Kick-off: sub-micro digital cyclic servo

We need a servo for the swashplates of 300 to 450 size model helicopters, three to a machine. Our customer is a hobby brand selling online at a middle price, 50,000 a year. Most returns in this class are gears stripped in a crash, so an owner must be able to reach the gear set with a small screwdriver.

At 6 V it must give 0.255 N m at stall and turn 60 degrees in 0.053 s. It must hold 0.085 N m for good, which is 0.7 kg at 12.5 mm on the horn. Usable travel is at least 120 degrees. Free play at the output should stay within 1 degree, because pilots feel it.

It enters the helicopter's frame output end first, through an opening of 23.4 x 12.4 mm, and is held by two M2 screws 27.8 mm apart. Overall it may be 33 mm high and 35 mm long over its mounting points, lead aside, and weigh up to 15 g.

Horns on the market fit a 25-tooth spline, 3.9 mm across and 3 mm exposed, with an M2 screw. The receiver supplies 4.8 to 6 V and pulses centred on 1.5 ms, through the universal three-pin plug at 2.54 mm pitch. The lead must reach 150 mm and stand a 10 N tug, since customers pull these out of the bag by the wire.

It works in vibration, dust and grass, but not in water.

Our shop and its regular suppliers cover turning, milling, sheet metal, die casting, extrusion, plastic, rubber and metal injection moulding, gear hobbing down to module 0.3, grinding, heat treatment, plating, die cutting and circuit board assembly. Small motors, bearings and fasteners come from catalogues.

## Design

**What the swashplate asks**

The stall torque of 0.255 N m is 20 N at a 12.5 mm horn, and 0.085 N m is 6.8 N for good. Sixty degrees in 0.053 s is about 1,130 deg/s, or 188 rpm. The frame opening leaves a body of 23 x 12 mm, with 0.2 mm of air on each side.

A coreless motor 8 mm across and 12 mm long fits between the side walls. It gives 1.8 mN m at stall and 41,000 rpm. An iron rotor of that size would be slower to reverse, and a cyclic servo reverses all the time. Speed sets the ratio: 41,000 / 188 = 218. With 0.9 efficiency a stage and four stages, 1.8 mN m x 218 x 0.656 = 0.257 N m, before any loss in the lead.

**218 to 1 inside 12 mm**

Three stages would need about 6:1 each. On centres near 5.75 mm at module 0.2 that means 8-tooth pinions. Even with a strong profile shift their root is about 1.34 mm, which leaves 0.17 mm of rim on a 1 mm pin. Four stages it is: 9:47, 11:47 and 14:43 at module 0.2, and 11:35 at module 0.25 where the force is highest.

Giving each gear its own axis takes four centre distances of about 5.7 mm, or 22.8 mm, and I have 21.2 mm between the end walls. So I stack the gears on two axes. Gears A and C run on a fixed pin, and gear B runs on a thin spindle below the output gear. Motor, pin and output lie in the middle plane, 5.6 and 5.75 mm apart. Overlapping wheels stand 0.4 mm or more apart, and still 0.25 mm at the ends of their play.

Our hobbing stops at module 0.3. At 5.75 mm centres that leaves 38 teeth a pair, say 9:29, and four such stages give only 108:1. I therefore mould the gears in metal, each wheel in one piece with its pinion. At 50,000 a year the tools pay, and no press joint sits between wheel and pinion. The small pinions have positive profile shift for thick roots, and the wheels negative shift to suit the centres.

The last mesh carries 0.255 N m / 4.375 mm = 58 N. Over 2.15 mm of full tooth at module 0.25, with a form factor near 3, the teeth bend at roughly 320 MPa. That is far beyond plastic, and too close to yield for brass. The compound gears are hardened 420 stainless, and the output is case-hardened 16MnCr5.

**Holding the output and the pin**

The horn's side load goes into a 4 x 7 x 2 ball bearing in the cover's boss, right under the spline. The lower end needs much less. Resolving the mesh forces on that axis leaves about 20 N there, and the horn's pull can add 20 N x 3.6 / 10 = 7 N. A sintered bronze bush of 1.5 x 3 x 1.5 takes that in the deck. The spindle is 1.49 mm, and at its root it sees 27 N x 5.2 mm / 0.325 mm³, about 430 MPa. It is ground in one holding with the journal.

The gear pin, 0.99 x 11 mm, is held at both ends, in deck and cover. The cover's end takes about 40 N, so the nylon seat sees 40 / (1.5 x 1) = 27 MPa. With the loads taken as points, the pin bends at 40 N x 2.45 mm / 0.095 mm³, about 1,000 MPa. That needs hardened steel, so I buy a ground pin of bearing steel. I join its boss to the bearing's ring so that the two seats support each other.

A lug on the output meets two blocks in the cover at 90 degrees each way. At stall it presses with 63 N on 1.2 mm², about 50 MPa. The controller halts 5 degrees earlier, which leaves 170 degrees of travel.

**A metal waist for the heat**

At a third of stall the motor draws about 0.43 A through 4.6 ohm, which is 0.9 W. An all-nylon case is cheaper, but it would wrap the motor in an insulator. I make the middle of the case, from 3 to 12.5 mm up, from extruded 6063. It is sawn to length, then milled for the lead's notch and a ledge below the potentiometer. Three saddles stop 0.25 mm from the can, and thermal paste fills the gap.

Cover, deck and bottom cap are injection moulded PA6-GF30. They hold the fine detail: crush ribs for bearing and motor, blind pin seats, lips and lugs that align the stack. The deck positions bush, pin and motor in one piece. Those seats need bands of 0.03 to 0.045 mm either way, so their core pins are ground to size after the first shots.

**Sensing and wiring**

A hollow-shaft potentiometer sits under the bush and is turned by a flat on the spindle. Its shaft floats 0.3 mm each way against 0.15 mm of output end play, so no thrust reaches the track.

The board lies flat over the cap on four ledges. It carries a controller, a 5 V regulator and a MOSFET bridge. A die-cut foam pad insulates it from the motor. Two motor wires and three potentiometer wires are long enough for soldering with the board beside the case. The bought lead is 200 mm long with its plug crimped on, and its 1.4 A cores cover 1.3 A at stall and 0.05 A for the electronics. A moulded rubber grommet is pinched between case and cap, with its flange behind the wall.

**Upside down in the cover**

The pinion is pressed on the motor while a pin through the open end cap backs the shaft. The bush goes into the deck, and the pad onto the board. Then everything goes into the inverted cover: bearing, gear pin, output, gears C, B and A, and the deck. Potentiometer and motor follow and are bonded. The centre case slides over them, the wires are soldered, and grommet, board and cap go on. Four 1.2 x 20 screws run from the cap through the whole stack and reach 4 mm into the cover, where they form their own thread. The die-cut label comes last.

For service the owner takes out the same four screws and lifts the cover. The journal is a sliding fit in the bearing, so the cover comes off the output; the gear pin may stay in either half. The output pulls out of the potentiometer, and its flat sets the angle again.

**Against the brief**

- Stall torque: missed by the sum. The lead's 0.4 m of 28 AWG copper adds 0.085 ohm to the motor's 4.6, which leaves 0.253 N m of the 0.255, and the bridge takes more. The 0.9 a stage is to be tested.
- Speed: missed by the sum. 0.053 s per 60 degrees is worked at the motor's full speed, without gear drag or the start from rest, and both add time; to be tested.
- Lasting 0.085 N m: to be tested for motor temperature.
- Travel: 170 degrees against 120, met between the stops. At 90 degrees a millisecond, 120 degrees needs pulses from 0.83 to 2.17 ms; pulses of 1 to 2 ms give only 90 degrees. The buyer must say which his receivers send; the shorter range needs 120 degrees a millisecond in the controller.
- Free play: missed. The teeth alone give about 0.5 degrees. With the play in the bores I estimate just under 1 degree for an average servo, and up to 1.4 across a lot.
- Frame: 23 x 12 mm body, 23.33 mm long over the blends at the tabs, and 2.3 mm holes at 27.8 mm, fit output end first at nominal size only. The blends leave 0.07 mm of the 23.4, less than the mouldings' scatter, so they must shrink from 0.2 to 0.15 mm; the model still has 0.2. The grommet stands out 2.2 mm, so going in lead first needs tilting and, I estimate, a 23.8 mm opening.
- Size: 29.9 mm high and 31.7 mm over the tabs, under 33 and 35, met.
- Mass: 12.9 g, under 15, met.
- Horn screw and plug: met. Spline: 25 teeth, 3.9 mm and 3 mm exposed, met. With just 3 mm exposed when the output is drawn up, only 2.85 mm would be left when it is pushed in by its end play. So I make the tip 0.3 mm longer: 2.85 + 0.3 = 3.15 mm, which leaves 0.15 mm for the scatter of the mouldings.
- Supply and pulses: designed for 4.8 to 6 V and 1.5 ms centre; to be tested on the board.
- Lead: 200 mm, less about 6 inside the case, against 150, met. The 10 N tug is to be tested.
- Dust and vibration: to be tested. The joint between deck and cover is stepped, but those at the centre case are plain between the corner lugs, and about 0.1 mm round the output stays open. If dust gets in, the output needs a seal and the plain joints a step.
- Gear access: met with four screws for gears A, B, C and the output; missed for the motor pinion, which is pressed on a motor bonded into the deck.
- Middle price: not costed; parts, tools and assembly must be priced before release.

The weak places are the last mesh and the pinion's press fit. There is no clutch, so a hard crash can still strip teeth or slip the pinion. A clutch has no room here and would add play, so this stays open: the buyer must say whether a spare deck would do, sold with motor, potentiometer, centre case, board and lead, since their wires are soldered.

Next come three jobs. None is in the model below yet, and all hold up its release:

1. Find a motor with more than 1.8 mN m and more than 41,000 rpm; losses in lead and bridge, gear drag and rotor inertia decide how much more. Its stall current will rise, so the lead's cores, the bridge and the heat must be worked again.
2. Mould gear C in several tooth thicknesses and give each servo the one that keeps its play within 1 degree, in steps worked out from a first lot. That adds sorting, each servo must be marked with its size so that spare gears match, and the first lot must show that the thickest teeth still run freely.
3. Shrink the blends at the tabs to 0.15 mm, which leaves 0.17 mm in the frame's opening.

design.py (build123d, millimetres) builds the pieces and their assembly, and ends with product, the parts list, where each made piece names the folder of its shop programs. Its other words: bodies: what moves as one, the first standing still; joins: how the copies of a body hold; joints: a tree, each at 0 in the pose drawn; stops: copies that meet at the end of a range; couples: gears, screws, belts and cables; cables: drawn only; order: each copy with the way it comes from, and how far; show: about six seconds of the product at work; yearly: how many are made in a year; spec: the ratings, loads, sizes and flows of such a product; drives: what moves each axis; tools: tool points with their payload; tolerances: datums, sizes and fits that matter, by piece. Part 1 of 2:

FILE: design.py
"""Sub-micro digital cyclic servo: 23 x 12 x 29.9, four metal spur stages, 0.255 N m and 0.053 s per 60 deg at 6 V."""
import math

from build123d import *


# The case stack. Its pieces share one origin, under the middle of the body.
BODY_L, BODY_W, BODY_R = 23, 12, 1.1
CAP_TOP, CASE_TOP, DECK_TOP, HEIGHT = 3, 12.5, 16.7, 29.9
WALL, DRAFT, PLAY, SEAM, EDGE_R, FLOOR_R, LEAD_IN = 0.9, 1, 0.05, 0.06, 0.15, 0.25, 0.3
ROOM = 0.15  # between faces that must stay clear at the mouldings' scatter
CRUSH, CRUSH_R = 0.08, 0.3  # ribs in a moulded seat: how tight across, and their radius
SCREW_INSET = 1.3
SCREW_X, SCREW_Y = BODY_L / 2 - SCREW_INSET, BODY_W / 2 - SCREW_INSET
SCREW_D, SCREW_L, SCREW_PITCH, SCREW_HEAD_D, SCREW_HEAD_H = 1.2, 20, 0.4, 2.2, 0.65
CROSS_L, CROSS_W, CROSS_DEPTH, SCREW_THREAD_L = 1.3, 0.35, 0.45, 5
SCREW_CLEAR, SCREW_GUIDE, SCREW_PILOT, PILOT_TOP = 1.4, 1.35, 1, 21.3
GRIP, RUN, GEAR_PLAY = 0.01, 0.01, 0.02  # across: a push fit in a full round seat, a journal's play, and a gear's on its shaft
CORNERS = [(i, j) for i in (-1, 1) for j in (-1, 1)]
SCREWS = [(i * SCREW_X, j * SCREW_Y) for i, j in CORNERS]

# The three axes lie in the middle plane
CENTRES, MOTOR_CENTRES = 5.75, 5.6
OUTPUT_X = -5.7
PIN_X = OUTPUT_X + CENTRES
MOTOR_X = PIN_X + MOTOR_CENTRES
# What holds the gears' centres: the zone of a seat's axis, and the bands of seats and gear bores as (under, over)
AXIS_ZONE = 0.1
PIN_BAND, BUSH_BAND, RIBBED_BAND, BORE_BAND = (-0.03, 0.03), (-0.035, 0.035), (-0.045, 0.045), (-0.01, 0.006)

# Gear cover
TAB_SPAN, TAB_W, TAB_R, TAB_DRAFT = 31.6, 11.8, 1.8, 2
TAB_BOTTOM, TAB_PARTING, TAB_TOP, TAB_STEP = 17, 17.8, 19.9, 0.05
TAB_BLEND, RIM_R = 0.2, 0.1
MOUNT_PITCH, MOUNT_D = 27.8, 2.3  # clearance for M2
POCKET_X, POCKET_Y, POCKET_R, POCKET_DEPTH = 13.5, 3.4, 1.2, 2
POCKET_L, POCKET_W, POCKET_DRAFT = 3.15, 3.55, 4
ROOF_W, ROOF_R, ROOF_TOP, ROOF_BLEND = 9.8, 0.9, 25, 4
ROOF_LINE = [(-12, 23.7), (-8.3, ROOF_TOP), (6.7, ROOF_TOP), (12, 23)]  # x, z
SHOULDER_LINE = [(-12, 22.9), (-7.8, 24.2), (1, 23.8), (12, 22.4)]  # a slope, then an arc
BOSS_D, BOSS_TOP, BOSS_HOLE = 8.3, 26.6, 4.2
LABEL_X, LABEL_L, LABEL_W, LABEL_R, LABEL_SINK, LABEL_GAP, LABEL_T = 3.3, 5.4, 8.4, 0.4, 0.15, 0.2, 0.1
ROOF_WALL = 1
LIP_W, LIP_H = 0.4, 0.5  # stepped joint between deck and cover
SWEEP_D, SWEEP_TOP, STOP_RIB_W, STOP_RIB_BOTTOM = 9.7, 23.65, 3.2, 22.4
RING_D, SEAT_RELIEF_D, SEAT_RELIEF_H = 9.2, 5.8, 0.1  # the ring is joined to the pin's boss
PIN_BOSS_D, PIN_BOSS_BOTTOM = 2.6, 22.5

# Gear deck
DECK_DRAFT = 0.6
DECK_FLOOR, DECK_UNDER, THRUST_D, THRUST_H = 15.5, 15, 2.6, 0.2
HORSESHOE_D, HORSESHOE_BORE, TIP_ROOM = 4.6, 1.9, 0.2
BUSH_BORE, BUSH_D, BUSH_L, BUSH_GRIP = 1.5, 3, 1.5, 0.04
PINION_HOLE, CORING_L, CORING_INNER = 6.4, 4.6, 1.5
POT_Z = DECK_FLOOR - BUSH_L

# Centre case and bottom cap
RELIEF_H = 0.7
CASE_WALL, PORT_R, CASE_FILLET, SADDLE_W, SADDLE_GAP = 1, 1.25, 0.4, 2.4, 0.25
POT_RIB_W, POT_RIB_Y, POT_STEP_W, POT_STEP_L = 1.2, 3.2, 3, 8.5
POST_R, LUG_PLAY, LUG_H, LUG_NOSE, LUG_TAPER, CAP_FLOOR = 2.1, 0.1, 0.8, 0.3, 25, 0.75
LEDGE_X, LEDGE_L, LEDGE_W = 7.5, 1.6, 0.8

# Gears as (module, teeth, profile shift, thinning for backlash), 218 : 1 in all; each pair's shifts suit its centres
# The pinions are topped for a wider tip land, and the wheels' roots raised to suit; pinions B and C keep 1.2 tooth depths of rim round their bores
# This shop hobs nothing under module 0.3, so each wheel is moulded in one with its pinion
PRESSURE_ANGLE, TOPPING, ROOT_FILLET, TOOTH_CHAMFER = 20, 0.15, 0.3, 0.15
MOTOR_PINION, WHEEL_A = (0.2, 9, 0.45, 0.01), (0.2, 47, -0.45, 0.03)
PINION_A, WHEEL_B = (0.2, 11, 0.6, 0.01), (0.2, 47, -0.84, 0.03)
PINION_B, WHEEL_C = (0.2, 14, 0.6, 0.01), (0.2, 43, -0.34, 0.015)
PINION_C, OUTPUT_GEAR = (0.25, 11, 0.4, 0.015), (0.25, 35, -0.4, 0.01)
FACE_A, FACE_B, FACE_C, FACE_OUTPUT, FACE_MOTOR = 0.6, 0.9, 1.4, 2.3, 1.2
LAYER_GAP, END_PLAY = 0.4, 0.15  # between wheels that overlap, and along each of the two stacks
A_Z = DECK_FLOOR + THRUST_H
B_Z = A_Z + FACE_A + LAYER_GAP
C_Z = B_Z + FACE_B + LAYER_GAP
OUTPUT_Z = C_Z + FACE_C + LAYER_GAP + END_PLAY
PINION_A_L = C_Z - A_Z
PINION_B_L = OUTPUT_Z - END_PLAY - B_Z
PINION_C_L = PIN_BOSS_BOTTOM - END_PLAY - C_Z
PIN_D, PIN_L, PIN_Z, PIN_CHAMFER = 0.99, 11, 13.3, 0.1  # 1 f6, shut in between deck and cover
PIN_BORE = PIN_D + GEAR_PLAY

# Output shaft
SPLINE_TEETH, SPLINE_D, SPLINE_ROOT, SPLINE_LAND = 25, 3.9, 3.5, 0.08  # 25-tooth micro horn spline
SPLINE_L, SPLINE_CHAMFER = 3.5, 0.25  # 3.15 stays exposed when the output is pushed in by its end play
HORN_THREAD, HORN_PITCH, HORN_SINK = 2, 0.4, 2.2  # M2 horn screw
HORN_DEPTH, HORN_DRILL_DEPTH = 4, 5.2
BEARING_BORE, BEARING_D, BEARING_W, INNER_RING_D, RING_CHAMFER, BEARING_Z = 4, 7, 2, 4.8, 0.15, 23.8  # MR74
HUB_D, SHOULDER_D, SHOULDER_H, NECK_D, NECK_L = 6.4, 4.7, 0.15, 3.8, 0.5  # the neck is a run-out for grinding
JOURNAL_D = BEARING_BORE - RUN  # slides in the bearing, so that the cover lifts off
STOP_W, STOP_REACH, STOP_TOP, TRAVEL = 1.6, 4.7, 23.5, 90
# The spindle carries gear B and runs in the deck's bush; below the bush, clear of the gears' load, its flat turns the potentiometer
SPINDLE_L, SPINDLE_R, FLAT_X = 8, 0.3, -0.45
SPINDLE_D = BUSH_BORE - RUN
SPINDLE_BORE = SPINDLE_D + GEAR_PLAY
OUTPUT_L, SEAT, SPLINE_FOOT = HEIGHT - OUTPUT_Z, BEARING_Z - OUTPUT_Z, HEIGHT - SPLINE_L - OUTPUT_Z

# Motor and potentiometer
MOTOR_D, MOTOR_L, MOTOR_SHAFT_D, KNURL_D, MOTOR_NOSE_D, MOTOR_NOSE_H = 8, 12, 0.8, 0.88, 2.6, 0.5
MOTOR_TAG, MOTOR_TAG_Y, MOTOR_TAG_Z = (1.2, 0.8, 0.2), 0.6, 3.9
CAN_WALL, END_CAP_H, MAGNET_D, MAGNET_L, AIR_GAP = 0.45, 1.6, 5.6, 8.5, 0.15
MOTOR_PINION_Z = A_Z - PLAY
POT_D, POT_H, POT_FLAT, POT_HUB_D, POT_HUB_L, WIPER_D, WIPER_H = 8, 2, 3.5, 2.5, 1.4, 5.4, 0.5
POT_FLOAT = 0.3  # of its hollow shaft, each way: twice the output's end play, so that no thrust reaches the track
POT_GRIP = 0.03  # by which its D bore is smaller than the spindle
POT_LEDGE = POT_Z - POT_H - ROOM  # the centre case seats on the deck, never on the potentiometer
POT_TAG_X, POT_TAG_PITCH, POT_TAG_T, POT_TAG_W, POT_TAG_L = 2.2, 1.8, 0.25, 0.9, 1.4

# Board, pad, grommet and lead
BOARD_Z, BOARD_T, BOARD_R = 2.05, 0.6, 0.6
BOARD_TOP = BOARD_Z + BOARD_T
LEAD_PAD_X, LEAD_PAD_PITCH, POT_PAD_X, MOTOR_PAD_X, MOTOR_PAD_Y = -5.9, 1.6, -2.6, -1.1, 3.7
PAD_D, PAD_T = 7, 0.5  # foam tape, adhesive on both faces, squeezed to 0.35 between motor and board
CORE_D = 1.1
WIRE_D, WIRE_RISE = 0.6, 6
POT_WIRE_D, POT_WIRE_BEND, POT_WIRE_FOLDS = 0.5, 1.52, (-8.3, -1)
GROMMET_WALL, GROMMET_RIM, GROMMET_NOSE, GROMMET_FLANGE, GROMMET_R = 0.8, 0.35, 2.2, 0.8, 0.4
GROMMET_SQUEEZE = 0.3  # case and cap pinch its neck onto the lead
NOTCH_W, NOTCH_H = 3 * CORE_D + 2 * GROMMET_WALL, CORE_D + 2 * GROMMET_WALL - GROMMET_SQUEEZE
FLANGE_RIM, FLANGE_X = 0.6, -BODY_L / 2 + CASE_WALL + GROMMET_FLANGE
LEAD_Z = BOARD_TOP + CORE_D / 2
LEAD_LINE = [(-22, -0.3, 2.45), (-34, -0.5, 1.3), (-46, -1.4, 0.6)]  # the middle core, drooping to the floor
COIL_X, COIL_Y, COIL_R, COIL_RISE, COIL_START, COIL_END = -60, -11.3, 9, 1.3, 90, 945  # the rest of its 200

# Universal (JR) servo plug for 0.64 square pins at 2.54
PLUG_L, PLUG_W, PLUG_T, PLUG_PITCH, PLUG_KEY, PLUG_NOSE, PLUG_MOUTH, PLUG_TAIL = 14, 7.9, 2.7, 2.54, 0.6, 0.8, 1, 16
CONTACT_X, CONTACT_W, CONTACT_T, CONTACT_PIN, CRIMP_L = 3, 1.7, 1.5, 0.64, 3
WINDOW_L, TONGUE_L, TONGUE_W, GRIP_L, GRIP_W = 5, 3.6, 1.1, 4, 8.7

UP, ALONG = (Align.CENTER, Align.CENTER, Align.MIN), (Align.MIN, Align.CENTER, Align.CENTER)
UPWARD, DOWN = (0, 0, 1), (0, 0, -1)


def level(z):
    return Plane.XY.offset(z)


def edges_at(builder, z):
    return builder.edges().filter_by(lambda edge: all(abs((edge @ t).Z - z) < 1e-3 for t in (0, 1)))


def tip_d(gear):
    module, teeth, shift, _ = gear
    return module * (teeth + 2 + 2 * shift - 2 * TOPPING * (shift > 0))


def root_d(gear):
    module, teeth, shift, _ = gear
    return module * (teeth - 2.5 + 2 * shift + 2 * TOPPING * (shift < 0))


def flank(gear, radius):
    """Half the angle that an involute tooth takes up at a radius."""
    module, teeth, shift, thinning = gear
    alpha = math.radians(PRESSURE_ANGLE)
    base = module * teeth / 2 * math.cos(alpha)
    roll = math.acos(min(base / radius, 1))
    thick = module * (math.pi / 2 + 2 * shift * math.tan(alpha)) - thinning
    return thick / (module * teeth) + math.tan(alpha) - alpha - math.tan(roll) + roll


def polar(radius, angle):
    return radius * math.cos(angle), radius * math.sin(angle)


def tooth_gaps(gear):
    """All the gaps of a gear, with filleted roots and a tooth on +x."""
    module, teeth, *_ = gear
    root, tip, pitch, blend = root_d(gear) / 2, tip_d(gear) / 2 + 0.01, 2 * math.pi / teeth, ROOT_FILLET * module
    start = max(root + blend, module * teeth / 2 * math.cos(math.radians(PRESSURE_ANGLE)))
    radii = [start + (tip - start) * (k / 4) ** 1.5 for k in range(5)]
    side = [(root, flank(gear, start) + blend / root), (root + blend, flank(gear, start)), *((r, flank(gear, r)) for r in radii)]
    near, far = [polar(r, angle) for r, angle in side], [polar(r, pitch - angle) for r, angle in side]
    with BuildSketch(mode=Mode.PRIVATE) as gap:
        with BuildLine():
            ThreePointArc(near[0], polar(root, pitch / 2), far[0])
            for (foot, heel, *involute), sense in ((near, -1), (far, 1)):
                RadiusArc(foot, heel, sense * blend)
                if start > root + blend:
                    Line(heel, involute[0])
                ThreePointArc(*involute[:3])
                ThreePointArc(*involute[2:])
            Polyline(near[-1], polar(tip + module, pitch / 2), far[-1])
        make_face()
    return Sketch([gap.face().rotate(Axis.Z, 360 * k / teeth) for k in range(teeth)])


def corner_posts(radius):
    """The four corners of the body, each filled out to a radius round its screw."""
    reach = 2 * SCREW_INSET
    with BuildSketch(mode=Mode.PRIVATE) as posts:
        with Locations(*[(i * (SCREW_X + reach), j * (SCREW_Y + reach)) for i, j in CORNERS]):
            RectangleRounded(2 * (reach + radius), 2 * (reach + radius), radius)
    return posts.sketch


def room(inset, post, blend=0):
    """The plan inside walls of one thickness and the corner posts."""
    with BuildSketch(mode=Mode.PRIVATE) as plan:
        Rectangle(BODY_L - 2 * inset, BODY_W - 2 * inset)
        add(corner_posts(post), mode=Mode.SUBTRACT)
        if blend:
            offset(amount=-blend)
            offset(amount=blend)
    return plan.sketch


def case_void():
    """The hollow of the extruded centre case; three saddles take the motor's heat through a film of thermal paste; two ribs back the potentiometer."""
    with BuildSketch(mode=Mode.PRIVATE) as saddles:
        with Locations((MOTOR_X, 0)):
            Rectangle(SADDLE_W, BODY_W)
            Rectangle(BODY_W, SADDLE_W, align=(Align.MIN, Align.CENTER))
            Circle(MOTOR_D / 2 + SADDLE_GAP, mode=Mode.SUBTRACT)
        with Locations((OUTPUT_X, 0)):
            Rectangle(POT_RIB_W, BODY_W)
            Rectangle(POT_RIB_W, 2 * POT_RIB_Y, mode=Mode.SUBTRACT)
    with BuildSketch(mode=Mode.PRIVATE) as void:
        add(room(CASE_WALL, PORT_R, CASE_FILLET))
        add(saddles.sketch, mode=Mode.SUBTRACT)
    return void.sketch


def corner_lugs():
    """Four curved lugs on z = 0, with tapered noses, that enter the centre case round its screw ports, and pass the board's corners."""
    with BuildPart(mode=Mode.PRIVATE) as posts:
        extrude(corner_posts(POST_R), amount=LUG_H - LUG_NOSE)
        extrude(level(LUG_H - LUG_NOSE) * corner_posts(POST_R), amount=LUG_NOSE, taper=LUG_TAPER)
    with BuildPart(mode=Mode.PRIVATE) as lugs:
        with BuildSketch() as plan:
            add(room(CASE_WALL + LUG_PLAY, PORT_R + LUG_PLAY, CASE_FILLET - LUG_PLAY))
        extrude(amount=LUG_H - LUG_NOSE)
        extrude(level(LUG_H - LUG_NOSE) * plan.sketch, amount=LUG_NOSE, taper=LUG_TAPER)
        add(posts.part, mode=Mode.INTERSECT)
    return lugs.part


def lips(grow=0):
    """The deck's lips along all four walls; grown, the cover's rebates."""
    with BuildSketch(mode=Mode.PRIVATE) as plan:
        Rectangle(BODY_L - 2 * (WALL - LIP_W - grow), BODY_W - 2 * (WALL - LIP_W - grow))
        add(corner_posts(SCREW_INSET + PLAY - grow), mode=Mode.SUBTRACT)
    return plan.sketch


def roof_side(drop=0):
    points = [(x, z - drop) for x, z in ROOF_LINE]
    with BuildSketch(Plane.XZ, mode=Mode.PRIVATE) as side:
        Polygon((points[-1][0], CASE_TOP), *points[::-1], (points[0][0], CASE_TOP), align=None)
        fillet(side.vertices().group_by(Axis.Y)[-1], ROOF_BLEND)
    return side.sketch


def shoulder_side(drop=0):
    points = [(x, z - drop) for x, z in SHOULDER_LINE]
    with BuildSketch(Plane.XZ, mode=Mode.PRIVATE) as side:
        with BuildLine():
            Polyline(points[3], (points[3][0], CASE_TOP), (points[0][0], CASE_TOP), points[0], points[1])
            ThreePointArc(*points[1:])
        make_face()
        fillet(side.vertices().sort_by(Axis.Y)[-1], ROOF_BLEND)
    return side.sketch


def arched(width, radius, side):
    """A drafted block of the cover's length, topped by a side profile, with its upper edge rounded."""
    with BuildPart(mode=Mode.PRIVATE) as block:
        with BuildSketch(level(TAB_PARTING)):
            RectangleRounded(BODY_L, width, radius)
        extrude(amount=BOSS_TOP - TAB_PARTING, taper=DRAFT)
        extrude(side, amount=BODY_W, both=True, mode=Mode.INTERSECT)
        top = block.faces().filter_by(lambda face: face.normal_at().Z > 0.5)
        walls = block.faces() - top
        fillet([edge for edge in walls.edges() if edge in top.edges()], EDGE_R)
    return block.part


def cover_hollow():
    with BuildPart(mode=Mode.PRIVATE) as ceiling:
        extrude(shoulder_side(ROOF_WALL), amount=BODY_W, both=True)
        extrude(roof_side(ROOF_WALL), amount=ROOF_W / 2 - WALL - EDGE_R, both=True)
    with BuildPart(mode=Mode.PRIVATE) as hollow:
        with BuildSketch(level(DECK_TOP)):
            add(room(WALL - PLAY, SCREW_INSET))
        extrude(amount=ROOF_TOP - DECK_TOP, taper=DRAFT)
        add(ceiling.part, mode=Mode.INTERSECT)
        # The room in which the stop lug swings; two stop blocks grow from wall and roof, just outside the bearing's way in
        with Locations((OUTPUT_X, 0, STOP_RIB_BOTTOM)):
            Cylinder(SWEEP_D / 2, SWEEP_TOP - STOP_RIB_BOTTOM, align=UP)
        with Locations((OUTPUT_X + STOP_W / 2 + STOP_RIB_W / 2, 0, STOP_RIB_BOTTOM)), GridLocations(0, BEARING_D + BODY_W, 1, 2):
            Box(STOP_RIB_W, BODY_W, ROOF_TOP - STOP_RIB_BOTTOM, align=UP, mode=Mode.SUBTRACT)
    return hollow.part


def make_gear_cover():
    tab_root = BODY_L / 2 - (TAB_TOP - TAB_PARTING) * math.tan(math.radians(DRAFT)) + TAB_BLEND
    with BuildPart() as cover:
        with BuildSketch(level(DECK_TOP)):
            RectangleRounded(BODY_L, BODY_W, BODY_R)
        extrude(amount=TAB_PARTING - DECK_TOP)
        chamfer(cover.edges().group_by(Axis.Z)[0], SEAM)
        add(arched(BODY_W, BODY_R, shoulder_side()))
        add(arched(ROOF_W, ROOF_R, roof_side()))
        # Mounting tabs, drafted both ways from the parting line
        with BuildPart() as tabs:
            with BuildSketch(level(TAB_PARTING)):
                RectangleRounded(TAB_SPAN, TAB_W, TAB_R)
            extrude(amount=TAB_TOP - TAB_PARTING, taper=TAB_DRAFT)
            with BuildSketch(level(TAB_PARTING)):
                RectangleRounded(TAB_SPAN + 2 * TAB_STEP, TAB_W + 2 * TAB_STEP, TAB_R + TAB_STEP)
            extrude(amount=TAB_BOTTOM - TAB_PARTING, taper=TAB_DRAFT)
            fillet(tabs.edges().group_by(Axis.Z)[-1], EDGE_R)
        with BuildSketch(level(TAB_TOP)):
            with GridLocations(2 * POCKET_X, 2 * POCKET_Y, 2, 2):
                RectangleRounded(POCKET_L, POCKET_W, POCKET_R)
        extrude(amount=-POCKET_DEPTH, taper=POCKET_DRAFT, mode=Mode.SUBTRACT)
        fillet(edges_at(cover, TAB_TOP - POCKET_DEPTH), FLOOR_R)
        with Locations(level(DECK_TOP)), GridLocations(MOUNT_PITCH, 0, 2, 1):
            Cylinder(MOUNT_D / 2, TAB_TOP - DECK_TOP, align=UP, mode=Mode.SUBTRACT)
        fillet([edge for face in cover.faces().filter_by(level(TAB_TOP)) for rim in face.inner_wires() for edge in rim.edges()], RIM_R)
        # A blend where each tab meets the end wall
        with BuildSketch(Plane.XZ):
            with Locations((0, TAB_TOP)):
                Rectangle(2 * tab_root, TAB_BLEND, align=(Align.CENTER, Align.MIN))
            with Locations((0, TAB_TOP + TAB_BLEND)), GridLocations(2 * tab_root, 0, 2, 1):
                Circle(TAB_BLEND, mode=Mode.SUBTRACT)
        extrude(amount=BODY_W / 2 - BODY_R, both=True)
        # Output boss and label recess
        with Locations((OUTPUT_X, 0, SWEEP_TOP)):
            Cylinder(BOSS_D / 2, BOSS_TOP - SWEEP_TOP, align=UP)
        fillet(cover.edges().group_by(Axis.Z)[-1], EDGE_R)
        with BuildSketch(level(ROOF_TOP)):
            with Locations((LABEL_X, 0)):
                RectangleRounded(LABEL_L, LABEL_W, LABEL_R)
        extrude(amount=-LABEL_SINK, mode=Mode.SUBTRACT)
        # Gear room, with the rebate for the deck's lips
        add(cover_hollow(), mode=Mode.SUBTRACT)
        with BuildSketch(level(DECK_TOP)):
            add(lips(PLAY))
        extrude(amount=LIP_H + ROOM, mode=Mode.SUBTRACT)
        # Bearing ring, and the boss for the gear pin
        with Locations((OUTPUT_X, 0, SWEEP_TOP)):
            Cylinder(RING_D / 2, ROOF_TOP - WALL - SWEEP_TOP + EDGE_R, align=UP)
        with Locations((PIN_X, 0, PIN_BOSS_BOTTOM)):
            Cylinder(PIN_BOSS_D / 2, ROOF_TOP - WALL / 2 - PIN_BOSS_BOTTOM, align=UP)
            add(socket(PIN_D - GRIP, PIN_Z + PIN_L - PIN_BOSS_BOTTOM), mode=Mode.SUBTRACT)
        # Bearing seat; its shoulder bears on the outer ring only
        with Locations((OUTPUT_X, 0, SWEEP_TOP)):
            add(ribbed_seat(BEARING_D, BEARING_Z + BEARING_W - SWEEP_TOP, 12), mode=Mode.SUBTRACT)
        with Locations((OUTPUT_X, 0, BEARING_Z + BEARING_W)):
            Cylinder(SEAT_RELIEF_D / 2, SEAT_RELIEF_H, align=UP, mode=Mode.SUBTRACT)
            Cylinder(BOSS_HOLE / 2, BOSS_TOP - BEARING_Z, align=UP, mode=Mode.SUBTRACT)
        with Locations(level(DECK_TOP)), Locations(*SCREWS):
            add(socket(SCREW_PILOT, PILOT_TOP - DECK_TOP, SCREW_PITCH / 2), mode=Mode.SUBTRACT)
    return cover.part


def socket(d, depth, lead_in=LEAD_IN):
    """The room of a blind hole along +z, with a lead-in at its mouth."""
    with BuildPart(mode=Mode.PRIVATE) as hole:
        with BuildSketch(Plane.XZ):
            Polygon((0, 0), (d / 2 + lead_in, 0), (d / 2, lead_in), (d / 2, depth), (0, depth), align=None)
        revolve(axis=Axis.Z)
    return hole.part


def ribbed_seat(d, depth, ribs):
    """A socket with play, and crush ribs that centre and grip a part of diameter d, and give where the moulding comes out small."""
    bore, crest = d + PLAY, d - CRUSH
    with BuildPart(mode=Mode.PRIVATE) as seat:
        with BuildSketch():
            Circle(bore / 2)
            with PolarLocations(crest / 2 + CRUSH_R, ribs):
                Circle(CRUSH_R, mode=Mode.SUBTRACT)
        extrude(amount=depth)
        Cone(crest / 2 + LEAD_IN, crest / 2 - PLAY, LEAD_IN + PLAY, align=UP)
    return seat.part


def flatted(d, flat_x):
    """A circle with one flat, on its -x side."""
    with BuildSketch(mode=Mode.PRIVATE) as plan:
        Circle(d / 2)
        with Locations((flat_x, 0)):
            Rectangle(d, d, align=(Align.MAX, Align.CENTER), mode=Mode.SUBTRACT)
    return plan.sketch


def make_gear_deck():
    with BuildPart() as deck:
        with BuildSketch(level(DECK_TOP)):
            RectangleRounded(BODY_L, BODY_W, BODY_R)
        extrude(amount=CASE_TOP - DECK_TOP, taper=DECK_DRAFT)
        extrude(level(DECK_TOP) * lips(), amount=LIP_H - LUG_NOSE)
        extrude(level(DECK_TOP + LIP_H - LUG_NOSE) * lips(), amount=LUG_NOSE, taper=LUG_TAPER)
        with BuildSketch(level(DECK_FLOOR)):
            add(room(WALL, SCREW_INSET + PLAY))
        extrude(amount=DECK_TOP + LIP_H - DECK_FLOOR, mode=Mode.SUBTRACT)
        fillet(edges_at(deck, DECK_FLOOR), FLOOR_R)
        # The end lip is eased round wheel B
        with Locations((OUTPUT_X, 0, B_Z - END_PLAY)):
            Cylinder(tip_d(WHEEL_B) / 2 + TIP_ROOM, FACE_B, align=UP, mode=Mode.SUBTRACT)
        with Locations(Location((0, 0, CASE_TOP), (180, 0, 0))):
            add(corner_lugs())
        # Gear A runs on a thrust pad. Gear B runs on a horseshoe that clears wheel A, and brings a push on the horn down to it
        with Locations((PIN_X, 0, DECK_FLOOR)):
            Cylinder(THRUST_D / 2, THRUST_H, align=UP)
        with BuildSketch(level(DECK_FLOOR)) as horseshoe:
            with Locations((OUTPUT_X, 0)):
                Circle(HORSESHOE_D / 2)
                Circle(HORSESHOE_BORE / 2, mode=Mode.SUBTRACT)
            with Locations((PIN_X, 0)):
                Circle(tip_d(WHEEL_A) / 2 + TIP_ROOM, mode=Mode.SUBTRACT)
            fillet(horseshoe.vertices(), FLOOR_R)
        extrude(amount=B_Z - DECK_FLOOR)
        with Locations(Location((PIN_X, 0, A_Z), (180, 0, 0))):
            add(socket(PIN_D - GRIP, A_Z - PIN_Z + ROOM), mode=Mode.SUBTRACT)
        # The motor is centred by its can and stops on a rim
        with Locations((MOTOR_X, 0, CASE_TOP)):
            add(ribbed_seat(MOTOR_D, DECK_UNDER - CASE_TOP, 6), mode=Mode.SUBTRACT)
            Cylinder(PINION_HOLE / 2, DECK_TOP - CASE_TOP, align=UP, mode=Mode.SUBTRACT)
        # Two crush ribs press the potentiometer's flat on the pocket's; above it the bush stops under the horseshoe
        with BuildSketch(level(CASE_TOP)):
            with Locations((OUTPUT_X, 0)):
                add(flatted(POT_D + 2 * LUG_PLAY, -POT_FLAT))
                with PolarLocations((POT_D - CRUSH) / 2 + CRUSH_R, 2, -45, 180):
                    Circle(CRUSH_R, mode=Mode.SUBTRACT)
        extrude(amount=POT_Z - CASE_TOP, mode=Mode.SUBTRACT)
        with Locations((OUTPUT_X, 0, POT_Z)):
            add(socket(BUSH_D - BUSH_GRIP, BUSH_L), mode=Mode.SUBTRACT)
        # Coring between the seats
        with BuildSketch(level(CASE_TOP)) as coring:
            with Locations((PIN_X, 0)):
                Rectangle(CORING_L, BODY_W - 2 * CASE_WALL)
                Rectangle(CORING_L, 2 * CORING_INNER, mode=Mode.SUBTRACT)
            with Locations((MOTOR_X, 0), (OUTPUT_X, 0)):
                Circle(MOTOR_D / 2 + WALL, mode=Mode.SUBTRACT)
            fillet(coring.vertices(), CASE_FILLET)
        extrude(amount=DECK_FLOOR - WALL - CASE_TOP, mode=Mode.SUBTRACT)
        with Locations(level(DECK_TOP)), Locations(*SCREWS):
            Hole(SCREW_GUIDE / 2)
    return deck.part


def make_centre_case():
    with BuildPart() as case:
        with BuildSketch(level(CAP_TOP)):
            RectangleRounded(BODY_L, BODY_W, BODY_R)
            add(case_void(), mode=Mode.SUBTRACT)
        extrude(amount=CASE_TOP - CAP_TOP)
        with Locations(level(CASE_TOP)), Locations(*SCREWS):
            Hole(SCREW_CLEAR / 2)
        with Locations((-BODY_L / 2, 0, LEAD_Z)):
            Box(3 * CASE_WALL, NOTCH_W, NOTCH_H, mode=Mode.SUBTRACT)
        # A step in the ribs is the ledge under the potentiometer
        with BuildSketch(level(CASE_TOP)):
            with Locations((OUTPUT_X, 0)):
                SlotOverall(POT_STEP_L, POT_STEP_W, rotation=90)
        extrude(amount=POT_LEDGE - CASE_TOP, mode=Mode.SUBTRACT)
    return case.part


def make_bottom_cap():
    with BuildPart() as cap:
        with BuildSketch(level(CAP_TOP)):
            RectangleRounded(BODY_L, BODY_W, BODY_R)
        extrude(amount=-CAP_TOP, taper=DRAFT)
        fillet(cap.edges().group_by(Axis.Z)[0], EDGE_R)
        with BuildSketch(level(CAP_TOP)):
            add(room(WALL, POST_R))
        extrude(amount=CAP_FLOOR - CAP_TOP, mode=Mode.SUBTRACT)
        fillet(edges_at(cap, CAP_FLOOR), FLOOR_R)
        # Lead-ins along the walls guide the board
        with BuildSketch(level(CAP_TOP - LEAD_IN)):
            Rectangle(2 * (SCREW_X - POST_R - LEAD_IN), BODY_W - 2 * WALL)
            Rectangle(BODY_L - 2 * WALL, 2 * (SCREW_Y - POST_R - LEAD_IN))
        extrude(amount=LEAD_IN, taper=-LUG_TAPER, mode=Mode.SUBTRACT)
        # The corners are relieved for the screw heads
        with BuildSketch():
            add(corner_posts(SCREW_INSET))
        extrude(amount=RELIEF_H, mode=Mode.SUBTRACT)
        with Locations(level(CAP_TOP)):
            add(corner_lugs())
        # Ledges for the board
        with Locations(level(CAP_FLOOR)), GridLocations(2 * LEDGE_X, BODY_W - 2 * WALL - LEDGE_W, 2, 2):
            Box(LEDGE_L, LEDGE_W, BOARD_Z - CAP_FLOOR, align=UP)
        with Locations((-BODY_L / 2, 0, LEAD_Z)):
            Box(3 * CASE_WALL, NOTCH_W, NOTCH_H, mode=Mode.SUBTRACT)
        # Room for the grommet's flange, in the posts and through their lugs
        with Locations((-BODY_L / 2 + CASE_WALL, 0, LEAD_Z)):
            Box(GROMMET_FLANGE + ROOM, NOTCH_W + 2 * (FLANGE_RIM + LUG_PLAY), NOTCH_H + 2 * (FLANGE_RIM + LUG_PLAY), align=ALONG, mode=Mode.SUBTRACT)
        with Locations((-BODY_L / 2 + CASE_WALL, 0, CAP_TOP + LUG_H)):
            Box(GROMMET_FLANGE + ROOM, BODY_W, 2 * LUG_H, align=ALONG, mode=Mode.SUBTRACT)
        with Locations(level(CAP_TOP)), Locations(*SCREWS):
            Hole(SCREW_CLEAR / 2)
    return cap.part


def compound_gear(wheel, face, pinion, length, bore):
    """The bore's mouth and the ends of the teeth that slide into mesh are chamfered."""
    with BuildPart() as gear:
        Cylinder(tip_d(wheel) / 2, face, align=UP)
        chamfer(edges_at(gear, 0), TOOTH_CHAMFER)
        Cylinder(tip_d(pinion) / 2, length, align=UP)
        chamfer(edges_at(gear, length), TOOTH_CHAMFER)
        extrude(tooth_gaps(wheel), amount=face, mode=Mode.SUBTRACT)
        extrude(level(face) * tooth_gaps(pinion), amount=length - face, mode=Mode.SUBTRACT)
        with Locations(Location((0, 0, length), (180, 0, 0))):
            add(socket(bore, length), mode=Mode.SUBTRACT)
    return gear.part


def make_motor_pinion():
    with BuildPart() as gear:
        Cylinder(tip_d(MOTOR_PINION) / 2, FACE_MOTOR, align=UP)
        chamfer(edges_at(gear, FACE_MOTOR), TOOTH_CHAMFER)
        extrude(tooth_gaps(MOTOR_PINION), amount=FACE_MOTOR, mode=Mode.SUBTRACT)
        add(socket(MOTOR_SHAFT_D, FACE_MOTOR, PIN_CHAMFER), mode=Mode.SUBTRACT)
    return gear.part


def make_gear_a():
    return compound_gear(WHEEL_A, FACE_A, PINION_A, PINION_A_L, PIN_BORE)


def make_gear_b():
    return compound_gear(WHEEL_B, FACE_B, PINION_B, PINION_B_L, SPINDLE_BORE)


def make_gear_c():
    return compound_gear(WHEEL_C, FACE_C, PINION_C, PINION_C_L, PIN_BORE)


def serration():
    """The spline's V teeth, each with a narrow land."""
    pitch, land = 2 * math.pi / SPLINE_TEETH, SPLINE_LAND / SPLINE_D
    tooth = [(SPLINE_D / 2, -land), (SPLINE_D / 2, land), (SPLINE_ROOT / 2, pitch / 2)]
    return [polar(radius, k * pitch + angle) for k in range(SPLINE_TEETH) for radius, angle in tooth]


def output_moulding(journal_d=JOURNAL_D, spindle_d=SPINDLE_D):
    """Spindle, gear, hub, stop lug, journal and spline."""
    with BuildPart(mode=Mode.PRIVATE) as spline:
        with BuildSketch(level(SPLINE_FOOT)):
            Polygon(*serration(), align=None)
        extrude(amount=SPLINE_L)
        with Locations(level(SPLINE_FOOT)):
            Cone(SPLINE_D / 2 - SPLINE_CHAMFER + SPLINE_L, SPLINE_D / 2 - SPLINE_CHAMFER, SPLINE_L, align=UP, mode=Mode.INTERSECT)
    with BuildPart(mode=Mode.PRIVATE) as moulding:
        Cylinder(tip_d(OUTPUT_GEAR) / 2, FACE_OUTPUT, align=UP)
        chamfer(edges_at(moulding, 0), TOOTH_CHAMFER)
        with Locations(level(-SPINDLE_L)):
            Cylinder(spindle_d / 2, SPINDLE_L, align=UP)
        fillet(edges_at(moulding, 0).filter_by(GeomType.CIRCLE).sort_by(SortBy.RADIUS)[0], SPINDLE_R)
        chamfer(edges_at(moulding, -SPINDLE_L), LEAD_IN)
        with BuildSketch(Plane.XZ):
            Polygon((-spindle_d, -SPINDLE_L), (FLAT_X + LEAD_IN / 2, -SPINDLE_L), (FLAT_X, LEAD_IN - SPINDLE_L), (FLAT_X, POT_Z - OUTPUT_Z), (-spindle_d, POT_Z - OUTPUT_Z), align=None)
        extrude(amount=spindle_d, both=True, mode=Mode.SUBTRACT)
        extrude(tooth_gaps(OUTPUT_GEAR), amount=FACE_OUTPUT, mode=Mode.SUBTRACT)
        Cylinder(HUB_D / 2, SEAT - SHOULDER_H, align=UP)
        with BuildSketch(level(FACE_OUTPUT)):
            Circle(STOP_REACH)
            Rectangle(2 * STOP_REACH, STOP_W, align=(Align.MAX, Align.CENTER), mode=Mode.INTERSECT)
        extrude(amount=STOP_TOP - OUTPUT_Z - FACE_OUTPUT)
        Cylinder(SHOULDER_D / 2, SEAT, align=UP)
        Cylinder(journal_d / 2, SPLINE_FOOT, align=UP)
        add(spline.part)
    return moulding.part


def make_output_shaft():
    with BuildPart() as shaft:
        add(output_moulding())
        with BuildSketch(level(SEAT)):
            Circle(SHOULDER_D / 2)
            Circle(NECK_D / 2, mode=Mode.SUBTRACT)
        extrude(amount=NECK_L, mode=Mode.SUBTRACT)
        with Locations((0, 0, OUTPUT_L)):
            CounterSinkHole(HORN_THREAD / 2, HORN_SINK / 2, HORN_DEPTH, 90)
            Hole((HORN_THREAD - HORN_PITCH) / 2, HORN_DRILL_DEPTH)
    return shaft.part


def make_grommet():
    """Along -x from the outer face of the case; the lead's middle is the axis."""
    neck = NOTCH_H + GROMMET_SQUEEZE
    with BuildPart() as grommet:
        with BuildSketch(Plane.YZ):
            RectangleRounded(NOTCH_W + 2 * GROMMET_RIM, NOTCH_H + 2 * GROMMET_RIM, GROMMET_R + GROMMET_RIM)
        with BuildSketch(Plane.YZ.offset(-GROMMET_NOSE)):
            RectangleRounded(NOTCH_W, neck, GROMMET_R * 2)
        loft()
        Box(CASE_WALL, NOTCH_W, neck, align=ALONG)
        # The inner flange lies behind all four edges of the notch, and takes a pull on the lead to the wall
        with BuildSketch(Plane.YZ.offset(CASE_WALL)):
            RectangleRounded(NOTCH_W + 2 * FLANGE_RIM, NOTCH_H + 2 * FLANGE_RIM, GROMMET_R)
        extrude(amount=GROMMET_FLANGE)
        with BuildSketch(Plane.YZ):
            SlotOverall(3 * CORE_D, CORE_D)
        extrude(amount=GROMMET_NOSE, both=True, mode=Mode.SUBTRACT)
    return grommet.part


def board_plan():
    with BuildSketch(mode=Mode.PRIVATE) as plan:
        add(room(WALL + ROOM, POST_R + ROOM))
        with Locations((FLANGE_X + ROOM, 0)):
            Rectangle(BODY_L, BODY_W, align=ALONG[:2], mode=Mode.INTERSECT)
        offset(amount=-BOARD_R)
        offset(amount=BOARD_R)
    return plan.sketch


def make_board():
    with BuildPart() as board:
        extrude(board_plan(), amount=BOARD_T, dir=(0, 0, 1))
    return board.part


def make_pad():
    with BuildPart() as pad:
        Cylinder(PAD_D / 2, PAD_T, align=UP)
    return pad.part


def make_label():
    with BuildPart() as label:
        with BuildSketch():
            RectangleRounded(LABEL_L - 2 * LABEL_GAP, LABEL_W - 2 * LABEL_GAP, LABEL_R)
        extrude(amount=LABEL_T)
    return label.part


# Bought parts


def make_motor():
    """Can, end cap and fixed magnet. The front face lies on z = 0; two solder tags stand out of the end cap, which is open behind the shaft."""
    with BuildPart() as can:
        with Locations((0, 0, -MOTOR_L)):
            Cylinder(MOTOR_D / 2, MOTOR_L, align=UP)
        fillet(can.edges().group_by(Axis.Z)[-1], CAN_WALL - PLAY)
        Cylinder(MOTOR_NOSE_D / 2, MOTOR_NOSE_H, align=UP)
        with Locations((-MOTOR_D / 2, 0, MOTOR_TAG_Z - DECK_UNDER)), GridLocations(0, 2 * MOTOR_TAG_Y, 1, 2):
            Box(*MOTOR_TAG)
        with Locations((0, 0, END_CAP_H - MOTOR_L)):
            Cylinder(MOTOR_D / 2 - CAN_WALL, MOTOR_L - END_CAP_H - CAN_WALL, align=UP, mode=Mode.SUBTRACT)
        with Locations((0, 0, -CAN_WALL - MAGNET_L)):
            Cylinder(MAGNET_D / 2, MAGNET_L, align=UP)
        with Locations((0, 0, -MOTOR_L)):
            Cylinder((MOTOR_SHAFT_D + PLAY) / 2, MOTOR_L + MOTOR_NOSE_H, align=UP, mode=Mode.SUBTRACT)
    return can.part


def make_motor_rotor():
    """The winding cup turns round the magnet; the shaft's end is knurled for the pinion."""
    foot, knurl, cup = END_CAP_H / 2 - MOTOR_L + PLAY, MOTOR_PINION_Z - DECK_UNDER, END_CAP_H - MOTOR_L + AIR_GAP
    with BuildPart() as rotor:
        with Locations((0, 0, cup)):
            Cylinder(MOTOR_D / 2 - CAN_WALL - AIR_GAP, -cup - CAN_WALL - 2 * AIR_GAP, align=UP)
        with Locations((0, 0, -CAN_WALL - MAGNET_L - AIR_GAP)):
            Cylinder(MAGNET_D / 2 + AIR_GAP, MAGNET_L, align=UP, mode=Mode.SUBTRACT)
        with Locations((0, 0, foot)):
            Cylinder(MOTOR_SHAFT_D / 2, knurl - foot, align=UP)
        with Locations((0, 0, knurl)):
            Cylinder(KNURL_D / 2, FACE_MOTOR, align=UP)
        chamfer(rotor.edges().group_by(Axis.Z)[-1], PIN_CHAMFER)
    return rotor.part


def make_potentiometer():
    """The seating face lies on z = 0; three solder tags hang below."""
    with BuildPart() as pot:
        extrude(flatted(POT_D, -POT_FLAT), amount=POT_H, dir=(0, 0, -1))
        chamfer(pot.edges().group_by(Axis.Z)[-1], LEAD_IN)
        with Locations((POT_TAG_X, 0, -POT_H - POT_TAG_L)), GridLocations(0, POT_TAG_PITCH, 1, 3):
            Box(POT_TAG_T, POT_TAG_W, POT_TAG_L, align=UP)
        with Locations(level(-POT_H / 2)):
            Cylinder(POT_HUB_D / 2 + LUG_PLAY, POT_H, mode=Mode.SUBTRACT)
            Cylinder(WIPER_D / 2 + ROOM, WIPER_H + 2 * POT_FLOAT, mode=Mode.SUBTRACT)
    return pot.part


def make_potentiometer_shaft():
    """A hollow shaft with the wiper's disc. Its bore is a light push fit on the spindle's round and flat, and leaves no play."""
    with BuildPart() as shaft:
        with Locations(level(-POT_H / 2)):
            Cylinder(POT_HUB_D / 2, POT_HUB_L)
            Cylinder(WIPER_D / 2, WIPER_H)
        with BuildSketch():
            add(flatted(SPINDLE_D - POT_GRIP, FLAT_X + POT_GRIP / 2))
        extrude(amount=-POT_H, mode=Mode.SUBTRACT)
    return shaft.part


def make_spindle_bush():
    with BuildPart() as bush:
        Cylinder(BUSH_D / 2, BUSH_L, align=UP)
        Hole(BUSH_BORE / 2)
        chamfer(bush.edges().filter_by(GeomType.CIRCLE), PIN_CHAMFER)
    return bush.part


def bearing_ring(bore, outside):
    with BuildPart() as ring:
        Cylinder(outside / 2, BEARING_W, align=UP)
        Hole(bore / 2)
        chamfer(ring.edges().filter_by(GeomType.CIRCLE).filter_by(lambda e: round(2 * e.radius, 3) in (BEARING_BORE, BEARING_D)), RING_CHAMFER)
    return ring.part


def make_bearing_inner():
    return bearing_ring(BEARING_BORE, INNER_RING_D)


def make_bearing_outer():
    return bearing_ring(INNER_RING_D + 2 * PLAY, BEARING_D)


def make_gear_pin():
    with BuildPart() as pin:
        Cylinder(PIN_D / 2, PIN_L, align=UP)
        chamfer(pin.edges().filter_by(GeomType.CIRCLE), PIN_CHAMFER)
    return pin.part


def make_case_screw():
    with BuildPart() as screw:
        Cylinder(SCREW_HEAD_D / 2, SCREW_HEAD_H, align=UP)
        fillet(screw.edges().group_by(Axis.Z)[-1], SCREW_HEAD_H / 2)
        Cylinder(SCREW_D / 2, SCREW_L, align=(Align.CENTER, Align.CENTER, Align.MAX))
        chamfer(screw.edges().group_by(Axis.Z)[0], SCREW_PITCH / 2)
        with BuildSketch(level(SCREW_HEAD_H)):
            Rectangle(CROSS_L, CROSS_W)
            Rectangle(CROSS_W, CROSS_L)
        extrude(amount=-CROSS_DEPTH, mode=Mode.SUBTRACT)
    return screw.part


def make_plug():
    """The lead enters at x = 0, the pins at x = PLUG_L; two chamfered edges key it, and its back steps out into a grip."""
    with BuildPart() as plug:
        Box(PLUG_L, PLUG_W, PLUG_T, align=(Align.MIN, Align.CENTER, Align.MIN))
        chamfer(plug.edges().filter_by(Axis.X).group_by(Axis.Z)[0], PLUG_KEY)
        Box(GRIP_L, GRIP_W, PLUG_T, align=(Align.MIN, Align.CENTER, Align.MIN))
        with Locations((0, 0, PLUG_T / 2)), GridLocations(0, PLUG_PITCH, 1, 3):
            Box(PLUG_L - PLUG_NOSE, CONTACT_W, CONTACT_T, align=ALONG, mode=Mode.SUBTRACT)
            Box(PLUG_L, PLUG_MOUTH, PLUG_MOUTH, align=ALONG, mode=Mode.SUBTRACT)
        chamfer([edge for mouth in plug.faces().sort_by(Axis.X)[-1].inner_wires() for edge in mouth.edges()], LEAD_IN)
        # A latch tongue over each contact
        with BuildSketch(level(PLUG_T)):
            with Locations((CONTACT_X, 0)), GridLocations(0, PLUG_PITCH, 1, 3):
                Rectangle(WINDOW_L, CONTACT_W, align=ALONG[:2])
                Rectangle(TONGUE_L, TONGUE_W, align=ALONG[:2], mode=Mode.SUBTRACT)
        extrude(amount=-PLUG_T / 2, mode=Mode.SUBTRACT)
    return plug.part


def make_plug_contact():
    with BuildPart() as contact:
        Box(PLUG_L - CONTACT_X - PLUG_NOSE, CONTACT_W, CONTACT_T, align=ALONG)
        with Locations((CRIMP_L, 0, 0)):
            Box(PLUG_L, CONTACT_PIN, CONTACT_PIN, align=ALONG, mode=Mode.SUBTRACT)
    return contact.part


def meshing(pinion, wheel, wheel_turn, side):
    """The turn that sets a pinion's teeth in the gaps of its wheel; side is where it lies from the wheel: 0 for +x, 180 for -x."""
    return (side + 180 + (180 + (side - wheel_turn) * wheel[1]) / pinion[1]) % (360 / pinion[1])

C_TURN = meshing(PINION_C, OUTPUT_GEAR, 0, 0)
B_TURN = meshing(PINION_B, WHEEL_C, C_TURN, 180)
A_TURN = meshing(PINION_A, WHEEL_B, B_TURN, 0)
MOTOR_TURN = meshing(MOTOR_PINION, WHEEL_A, A_TURN, 0)

PLUG_WAY = polar(1, math.radians(COIL_END + 90))
PLUG_AT = Location((COIL_X, COIL_Y, 0), COIL_END + 90) * Location((PLUG_TAIL, -COIL_R, 0))

if __name__ == "__main__":
    case_screw, plug_contact = make_case_screw(), make_plug_contact()
    assembly = Compound(children=[
        Location((0, 0, 0)) * make_gear_deck(),  # Gear deck-1
        Location((0, 0, 0)) * make_centre_case(),  # Centre case-1
        Location((0, 0, 0)) * make_gear_cover(),  # Gear cover-1
        Location((0, 0, 0)) * make_bottom_cap(),  # Bottom cap-1
        *[Location((x, y, RELIEF_H), (180, 0, 0)) * case_screw for x, y in SCREWS],  # Case screw
        Location((LABEL_X, 0, ROOF_TOP - LABEL_SINK)) * make_label(),  # Label-1
        Location((MOTOR_X, 0, DECK_UNDER)) * make_motor(),  # Motor-1
        Location((MOTOR_X, 0, DECK_UNDER)) * make_motor_rotor(),  # Motor rotor-1
        Location((MOTOR_X, 0, MOTOR_PINION_Z), MOTOR_TURN) * make_motor_pinion(),  # Motor pinion-1
        Location((PIN_X, 0, PIN_Z)) * make_gear_pin(),  # Gear pin-1
        Location((PIN_X, 0, A_Z), A_TURN) * make_gear_a(),  # Gear A-1
        Location((OUTPUT_X, 0, B_Z), B_TURN) * make_gear_b(),  # Gear B-1
        Location((PIN_X, 0, C_Z), C_TURN) * make_gear_c(),  # Gear C-1
        Location((OUTPUT_X, 0, OUTPUT_Z)) * make_output_shaft(),  # Output shaft-1
        Location((OUTPUT_X, 0, BEARING_Z)) * make_bearing_inner(),  # Bearing inner ring-1
        Location((OUTPUT_X, 0, BEARING_Z)) * make_bearing_outer(),  # Bearing outer ring-1
        Location((OUTPUT_X, 0, POT_Z)) * make_spindle_bush(),  # Spindle bush-1
        Location((OUTPUT_X, 0, POT_Z)) * make_potentiometer(),  # Potentiometer-1
        Location((OUTPUT_X, 0, POT_Z)) * make_potentiometer_shaft(),  # Potentiometer shaft-1
        Location((0, 0, BOARD_Z)) * make_board(),  # Board-1
        Location((MOTOR_X, 0, BOARD_TOP)) * make_pad(),  # Insulating pad-1
        Location((-BODY_L / 2, 0, LEAD_Z)) * make_grommet(),  # Grommet-1
        PLUG_AT * make_plug(),  # Plug-1
        *[PLUG_AT * Location((CONTACT_X, k * PLUG_PITCH, PLUG_T / 2)) * plug_contact for k in (-1, 0, 1)],  # Plug contact
    ])


def cable(d, colour, way):
    return {"d": d, "finish": colour, "through": [["case", list(at), list(toward)] for at, toward in way]}


def lead_core(k, colour):
    """Core k of the flat lead (-1 lies toward -y), from its pad through the grommet and the coil to its contact."""
    side, outward = k * CORE_D, (-1, 0, 0)
    way = [((LEAD_PAD_X, k * LEAD_PAD_PITCH, LEAD_Z), outward),
           ((FLANGE_X, side, LEAD_Z), outward),
           ((-BODY_L / 2 - GROMMET_NOSE, side, LEAD_Z), outward)]
    line = [(-BODY_L / 2, 0, LEAD_Z), *LEAD_LINE, (COIL_X, COIL_Y + COIL_R, CORE_D / 2)]
    for before, (x, y, z), after in zip(line, line[1:], line[2:]):
        way.append(((x, y + side, z), Vector(after) - Vector(before)))
    for turn in range(COIL_START, COIL_END + 1, 45):
        dx, dy = polar(COIL_R + side, math.radians(turn))
        way.append(((COIL_X + dx, COIL_Y + dy, CORE_D / 2 + COIL_RISE * (turn - COIL_START) / 360), (-dy, dx, 0)))
    for x in (0, CONTACT_X):
        way.append(((PLUG_AT * Location((x, -k * PLUG_PITCH, PLUG_T / 2))).position, (*PLUG_WAY, 0)))
    return cable(CORE_D, colour, way)


def pot_wire(k, colour):
    """Down from its tag and folded twice: 24 long, so that the board lies beside the case while it is soldered."""
    x, y, z = OUTPUT_X + POT_TAG_X, k * POT_TAG_PITCH, POT_Z - POT_H - POT_TAG_L
    way, z = [((x, y, z), DOWN), ((x - POT_WIRE_BEND, y, z - POT_WIRE_BEND), (-1, 0, 0))], z - POT_WIRE_BEND
    for fold, sense in zip(POT_WIRE_FOLDS, (-1, 1)):
        way += [((fold, y, z), (sense, 0, 0)), ((fold + sense * POT_WIRE_BEND, y, z - POT_WIRE_BEND), DOWN), ((fold, y, z - 2 * POT_WIRE_BEND), (-sense, 0, 0))]
        z -= 2 * POT_WIRE_BEND
    return cable(POT_WIRE_D, colour, [*way, ((POT_PAD_X, y, BOARD_TOP + POT_WIRE_D / 2), (-1, 0, 0))])


def motor_wire(k, colour):
    """Up from the motor's tag, over in a half circle, and down to its pad: 19 long."""
    tag = Vector(MOTOR_X - MOTOR_D / 2 - MOTOR_TAG[0] / 3, k * MOTOR_TAG_Y, MOTOR_TAG_Z + MOTOR_TAG[2] / 2)
    rise = tag + (0, 0, WIRE_RISE)
    fall = Vector(MOTOR_PAD_X, k * MOTOR_PAD_Y, rise.Z)
    crest = (rise + fall) / 2 + (0, 0, (fall - rise).length / 2)
    return cable(WIRE_D, colour, [(tag, UPWARD), (rise, UPWARD), (crest, fall - rise), (fall, DOWN), ((fall.X, fall.Y, BOARD_TOP), DOWN)])


def axle(name, x, z, **more):
    return {"name": name, "type": "hinge", "on": "case", "moves": name, "at": [x, 0, z], "axis": [0, 0, 1], **more}


def put(copies, way=DOWN, travel=15):
    return {"put": copies if isinstance(copies, list) else [copies], "from": list(way), "travel": travel}


def seat(x, z, d, band, **more):
    return {"at": [x, 0, z], "d": round(d, 2), "size": list(band), **more}


MOTOR = "coreless motor 8 x 12, shaft 0.8 knurled to 0.88, end cap bored through, 6 V, 41000 rpm, 1.8 mN m and 1.3 A at stall"
POT = "hollow-shaft servo potentiometer 8 x 2, 5k linear, 220 deg, push-fit D bore 1.5"
BEARING = "ball bearing MR74, 4 x 7 x 2"
LEAD = "servo lead 200 mm, 28 AWG, 1.4 A, with universal 3-pin plug, 2.54 pitch"
BLACK = "black plastic"

product = {
    "name": "Sub-micro digital metal-gear cyclic servo",
    "yearly": 50000,
    # Grease on the teeth and pins, and thermal paste between motor and centre case, are not listed
    "pieces": {
        "Gear cover": {"folder": "gear_cover", "material": "PA6-GF30", "finish": BLACK},
        "Gear deck": {"folder": "gear_deck", "material": "PA6-GF30", "finish": BLACK},
        "Centre case": {"folder": "centre_case", "material": "aluminium 6063-T6", "finish": "#eceef0 anodised aluminium"},
        "Bottom cap": {"folder": "bottom_cap", "material": "PA6-GF30", "finish": BLACK},
        "Output shaft": {"folder": "output_shaft", "material": "case-hardening steel 16MnCr5", "finish": "nickel"},
        "Motor pinion": {"folder": "motor_pinion", "material": "stainless steel 420", "finish": "steel"},
        "Gear A": {"folder": "gear_a", "material": "stainless steel 420", "finish": "steel"},
        "Gear B": {"folder": "gear_b", "material": "stainless steel 420", "finish": "steel"},
        "Gear C": {"folder": "gear_c", "material": "stainless steel 420", "finish": "steel"},
        "Board": {"folder": "board", "material": "FR4", "finish": "green"},
        "Insulating pad": {"folder": "insulating_pad", "material": "foam", "finish": "black foam"},
        "Grommet": {"folder": "grommet", "material": "rubber NBR", "finish": "black rubber"},
        "Label": {"folder": "label", "material": "PET", "finish": "#3a3a3e plastic"},
        "Motor": {"bought": MOTOR, "material": "steel, nickel plated", "finish": "nickel", "grams": 2.6},
        "Motor rotor": {"bought": MOTOR, "material": "copper", "finish": "copper", "grams": 0.4},
        "Potentiometer": {"bought": POT, "material": "PBT", "finish": BLACK, "grams": 0.2},
        "Potentiometer shaft": {"bought": POT, "material": "acetal (POM)", "finish": "white plastic", "grams": 0.03},
        "Spindle bush": {"bought": "oil-impregnated sintered bronze bush 1.5 x 3 x 1.5", "material": "sintered bronze", "finish": "bronze", "grams": 0.05},
        # Balls and cage are not drawn
        "Bearing inner ring": {"bought": BEARING, "material": "bearing steel 100Cr6", "finish": "steel", "grams": 0.08},
        "Bearing outer ring": {"bought": BEARING, "material": "bearing steel 100Cr6", "finish": "steel", "grams": 0.17},
        "Gear pin": {"bought": "hardened and ground miniature shaft 1 f6 x 11", "material": "bearing steel 100Cr6", "finish": "steel", "grams": 0.07},
        "Case screw": {"bought": "thread-forming screw for plastics 1.2 x 20, pan head, cross recess PH00", "material": "steel, nickel plated", "finish": "nickel", "grams": 0.19,
                       "threads": [{"male": True, "d": SCREW_D, "pitch": -SCREW_PITCH, "from": [0, 0, SCREW_THREAD_L - SCREW_L], "to": [0, 0, -SCREW_L]}]},
        "Plug": {"bought": LEAD, "material": "PA6", "finish": BLACK, "grams": 0.25},
        "Plug contact": {"bought": LEAD, "material": "phosphor bronze", "finish": "gold", "grams": 0.05},
    },
    # The core pins of these seats are ground to size after the first shots
    "tolerances": {
        "Gear deck": {"datums": [[0, BODY_W / 2 - EDGE_R, DECK_TOP], [PIN_X, 0, DECK_UNDER], [OUTPUT_X, 0, DECK_UNDER]],
                      "features": [seat(PIN_X, DECK_UNDER, PIN_D - GRIP, PIN_BAND),
                                   seat(OUTPUT_X, DECK_UNDER, BUSH_D - BUSH_GRIP, BUSH_BAND, position=AXIS_ZONE),
                                   seat(MOTOR_X, POT_Z, MOTOR_D + PLAY, RIBBED_BAND, position=AXIS_ZONE)]},
        "Gear cover": {"datums": [[0, BODY_W / 2 - EDGE_R, DECK_TOP], [PIN_X, 0, SWEEP_TOP], [OUTPUT_X, 0, ROOF_TOP]],
                       "features": [seat(PIN_X, SWEEP_TOP, PIN_D - GRIP, PIN_BAND),
                                    seat(OUTPUT_X, ROOF_TOP, BEARING_D + PLAY, RIBBED_BAND, position=AXIS_ZONE)]},
        "Gear A": {"features": [seat(0, FACE_A, PIN_BORE, BORE_BAND)]},
        "Gear B": {"features": [seat(0, FACE_B, SPINDLE_BORE, BORE_BAND)]},
        "Gear C": {"features": [seat(0, FACE_C, PIN_BORE, BORE_BAND)]},
    },
    "bodies": {
        "case": ["Gear deck-1"],
        "output": ["Output shaft-1", "Bearing inner ring-1", "Potentiometer shaft-1"],
        "gear C": ["Gear C-1"],
        "gear B": ["Gear B-1"],
        "gear A": ["Gear A-1"],
        "rotor": ["Motor rotor-1", "Motor pinion-1"],
    },
    "joins": [
        ["Motor pinion-1", "Motor rotor-1", "press"],  # on the knurl, while an anvil pin through the end cap backs the shaft; the pad shuts that hole later
        ["Potentiometer shaft-1", "Output shaft-1", "press"],  # a push fit of acetal on the flat, which carries the wiper's drag and nothing else
        ["Spindle bush-1", "Gear deck-1", "press"],  # and trapped between horseshoe and potentiometer
        ["Bearing outer ring-1", "Gear cover-1", "press"],  # on twelve crush ribs, and trapped by the shaft's shoulder
        ["Motor-1", "Gear deck-1", "glue"],
        ["Potentiometer-1", "Gear deck-1", "glue"],
        ["Insulating pad-1", "Board-1", "glue"],
        ["Insulating pad-1", "Motor-1", "glue"],  # holds the board in its place until the cap is on
        ["Label-1", "Gear cover-1", "glue"],
    ],
    "joints": [
        axle("output", OUTPUT_X, BEARING_Z + BEARING_W / 2, range=[-TRAVEL, TRAVEL]),
        axle("gear C", PIN_X, C_Z + PINION_C_L / 2),
        axle("gear B", OUTPUT_X, B_Z + PINION_B_L / 2),  # it runs on the output's spindle; its angle counts from the case
        axle("gear A", PIN_X, A_Z + PINION_A_L / 2),
        axle("rotor", MOTOR_X, DECK_UNDER),
    ],
    # The lug's 1.2 mm2 on each block bears the motor's stall torque, at 50 MPa; in use the controller halts short of them
    "stops": [{"joint": "output", "at": way * TRAVEL, "between": ["Output shaft-1", "Gear cover-1"]} for way in (-1, 1)],
    "couples": [
        {"follows": "gear C", "drive": "output", "ratio": -OUTPUT_GEAR[1] / PINION_C[1], "between": ["Gear C-1", "Output shaft-1"]},
        {"follows": "gear B", "drive": "gear C", "ratio": -WHEEL_C[1] / PINION_B[1], "between": ["Gear B-1", "Gear C-1"]},
        {"follows": "gear A", "drive": "gear B", "ratio": -WHEEL_B[1] / PINION_A[1], "between": ["Gear A-1", "Gear B-1"]},
        {"follows": "rotor", "drive": "gear A", "ratio": -WHEEL_A[1] / MOTOR_PINION[1], "between": ["Motor pinion-1", "Gear A-1"]},
    ],
    "drives": [{"joint": "output", "by": ["Motor-1", "Motor rotor-1"], "rated": 0.085, "peak": 0.255, "speed": 1130, "brake": False}],
    # 0.7 kg is the lasting pull at 12.5 on a horn; none is fitted, so it stands at the tip of the spline
    "tools": [{"on": "Output shaft-1", "at": [OUTPUT_X, 0, HEIGHT], "payload_kg": 0.7}],
    # +6V: 4.8 to 6 V from the receiver, 1.3 A at stall, on the lead's red and black cores (1.4 A) to J1.
    # +5V: regulator U2 on the board, 50 mA, for the controller U1 and the potentiometer; under 5.1 V it follows the supply.
    # Motor: bridge Q1 to Q4 with the gate drivers Q5 and Q6, from pads M1 on the red and blue wires.
    # Potentiometer: pads RV1, +5V on the red wire, ground on the black; on the white one the wiper goes through R3 and C5 to U1's converter.
    # Command: pulses on the orange core, through R1 to U1; 1.5 ms is centre, 90 deg a ms, held 5 deg short of the stops.
    # Zero: at the final test the output creeps to each stop; U1 keeps both readings in its EEPROM, and takes their middle as centre.
    # No brake and no stop button: the drive stops with its supply.
    # The three cores are one flat lead, drawn one by one
    "cables": [lead_core(-1, "#f07828 plastic"), lead_core(0, "#c8102e plastic"), lead_core(1, BLACK),
               pot_wire(1, "red plastic"), pot_wire(0, "white plastic"), pot_wire(-1, BLACK),
               motor_wire(-1, "red plastic"), motor_wire(1, "blue plastic")],
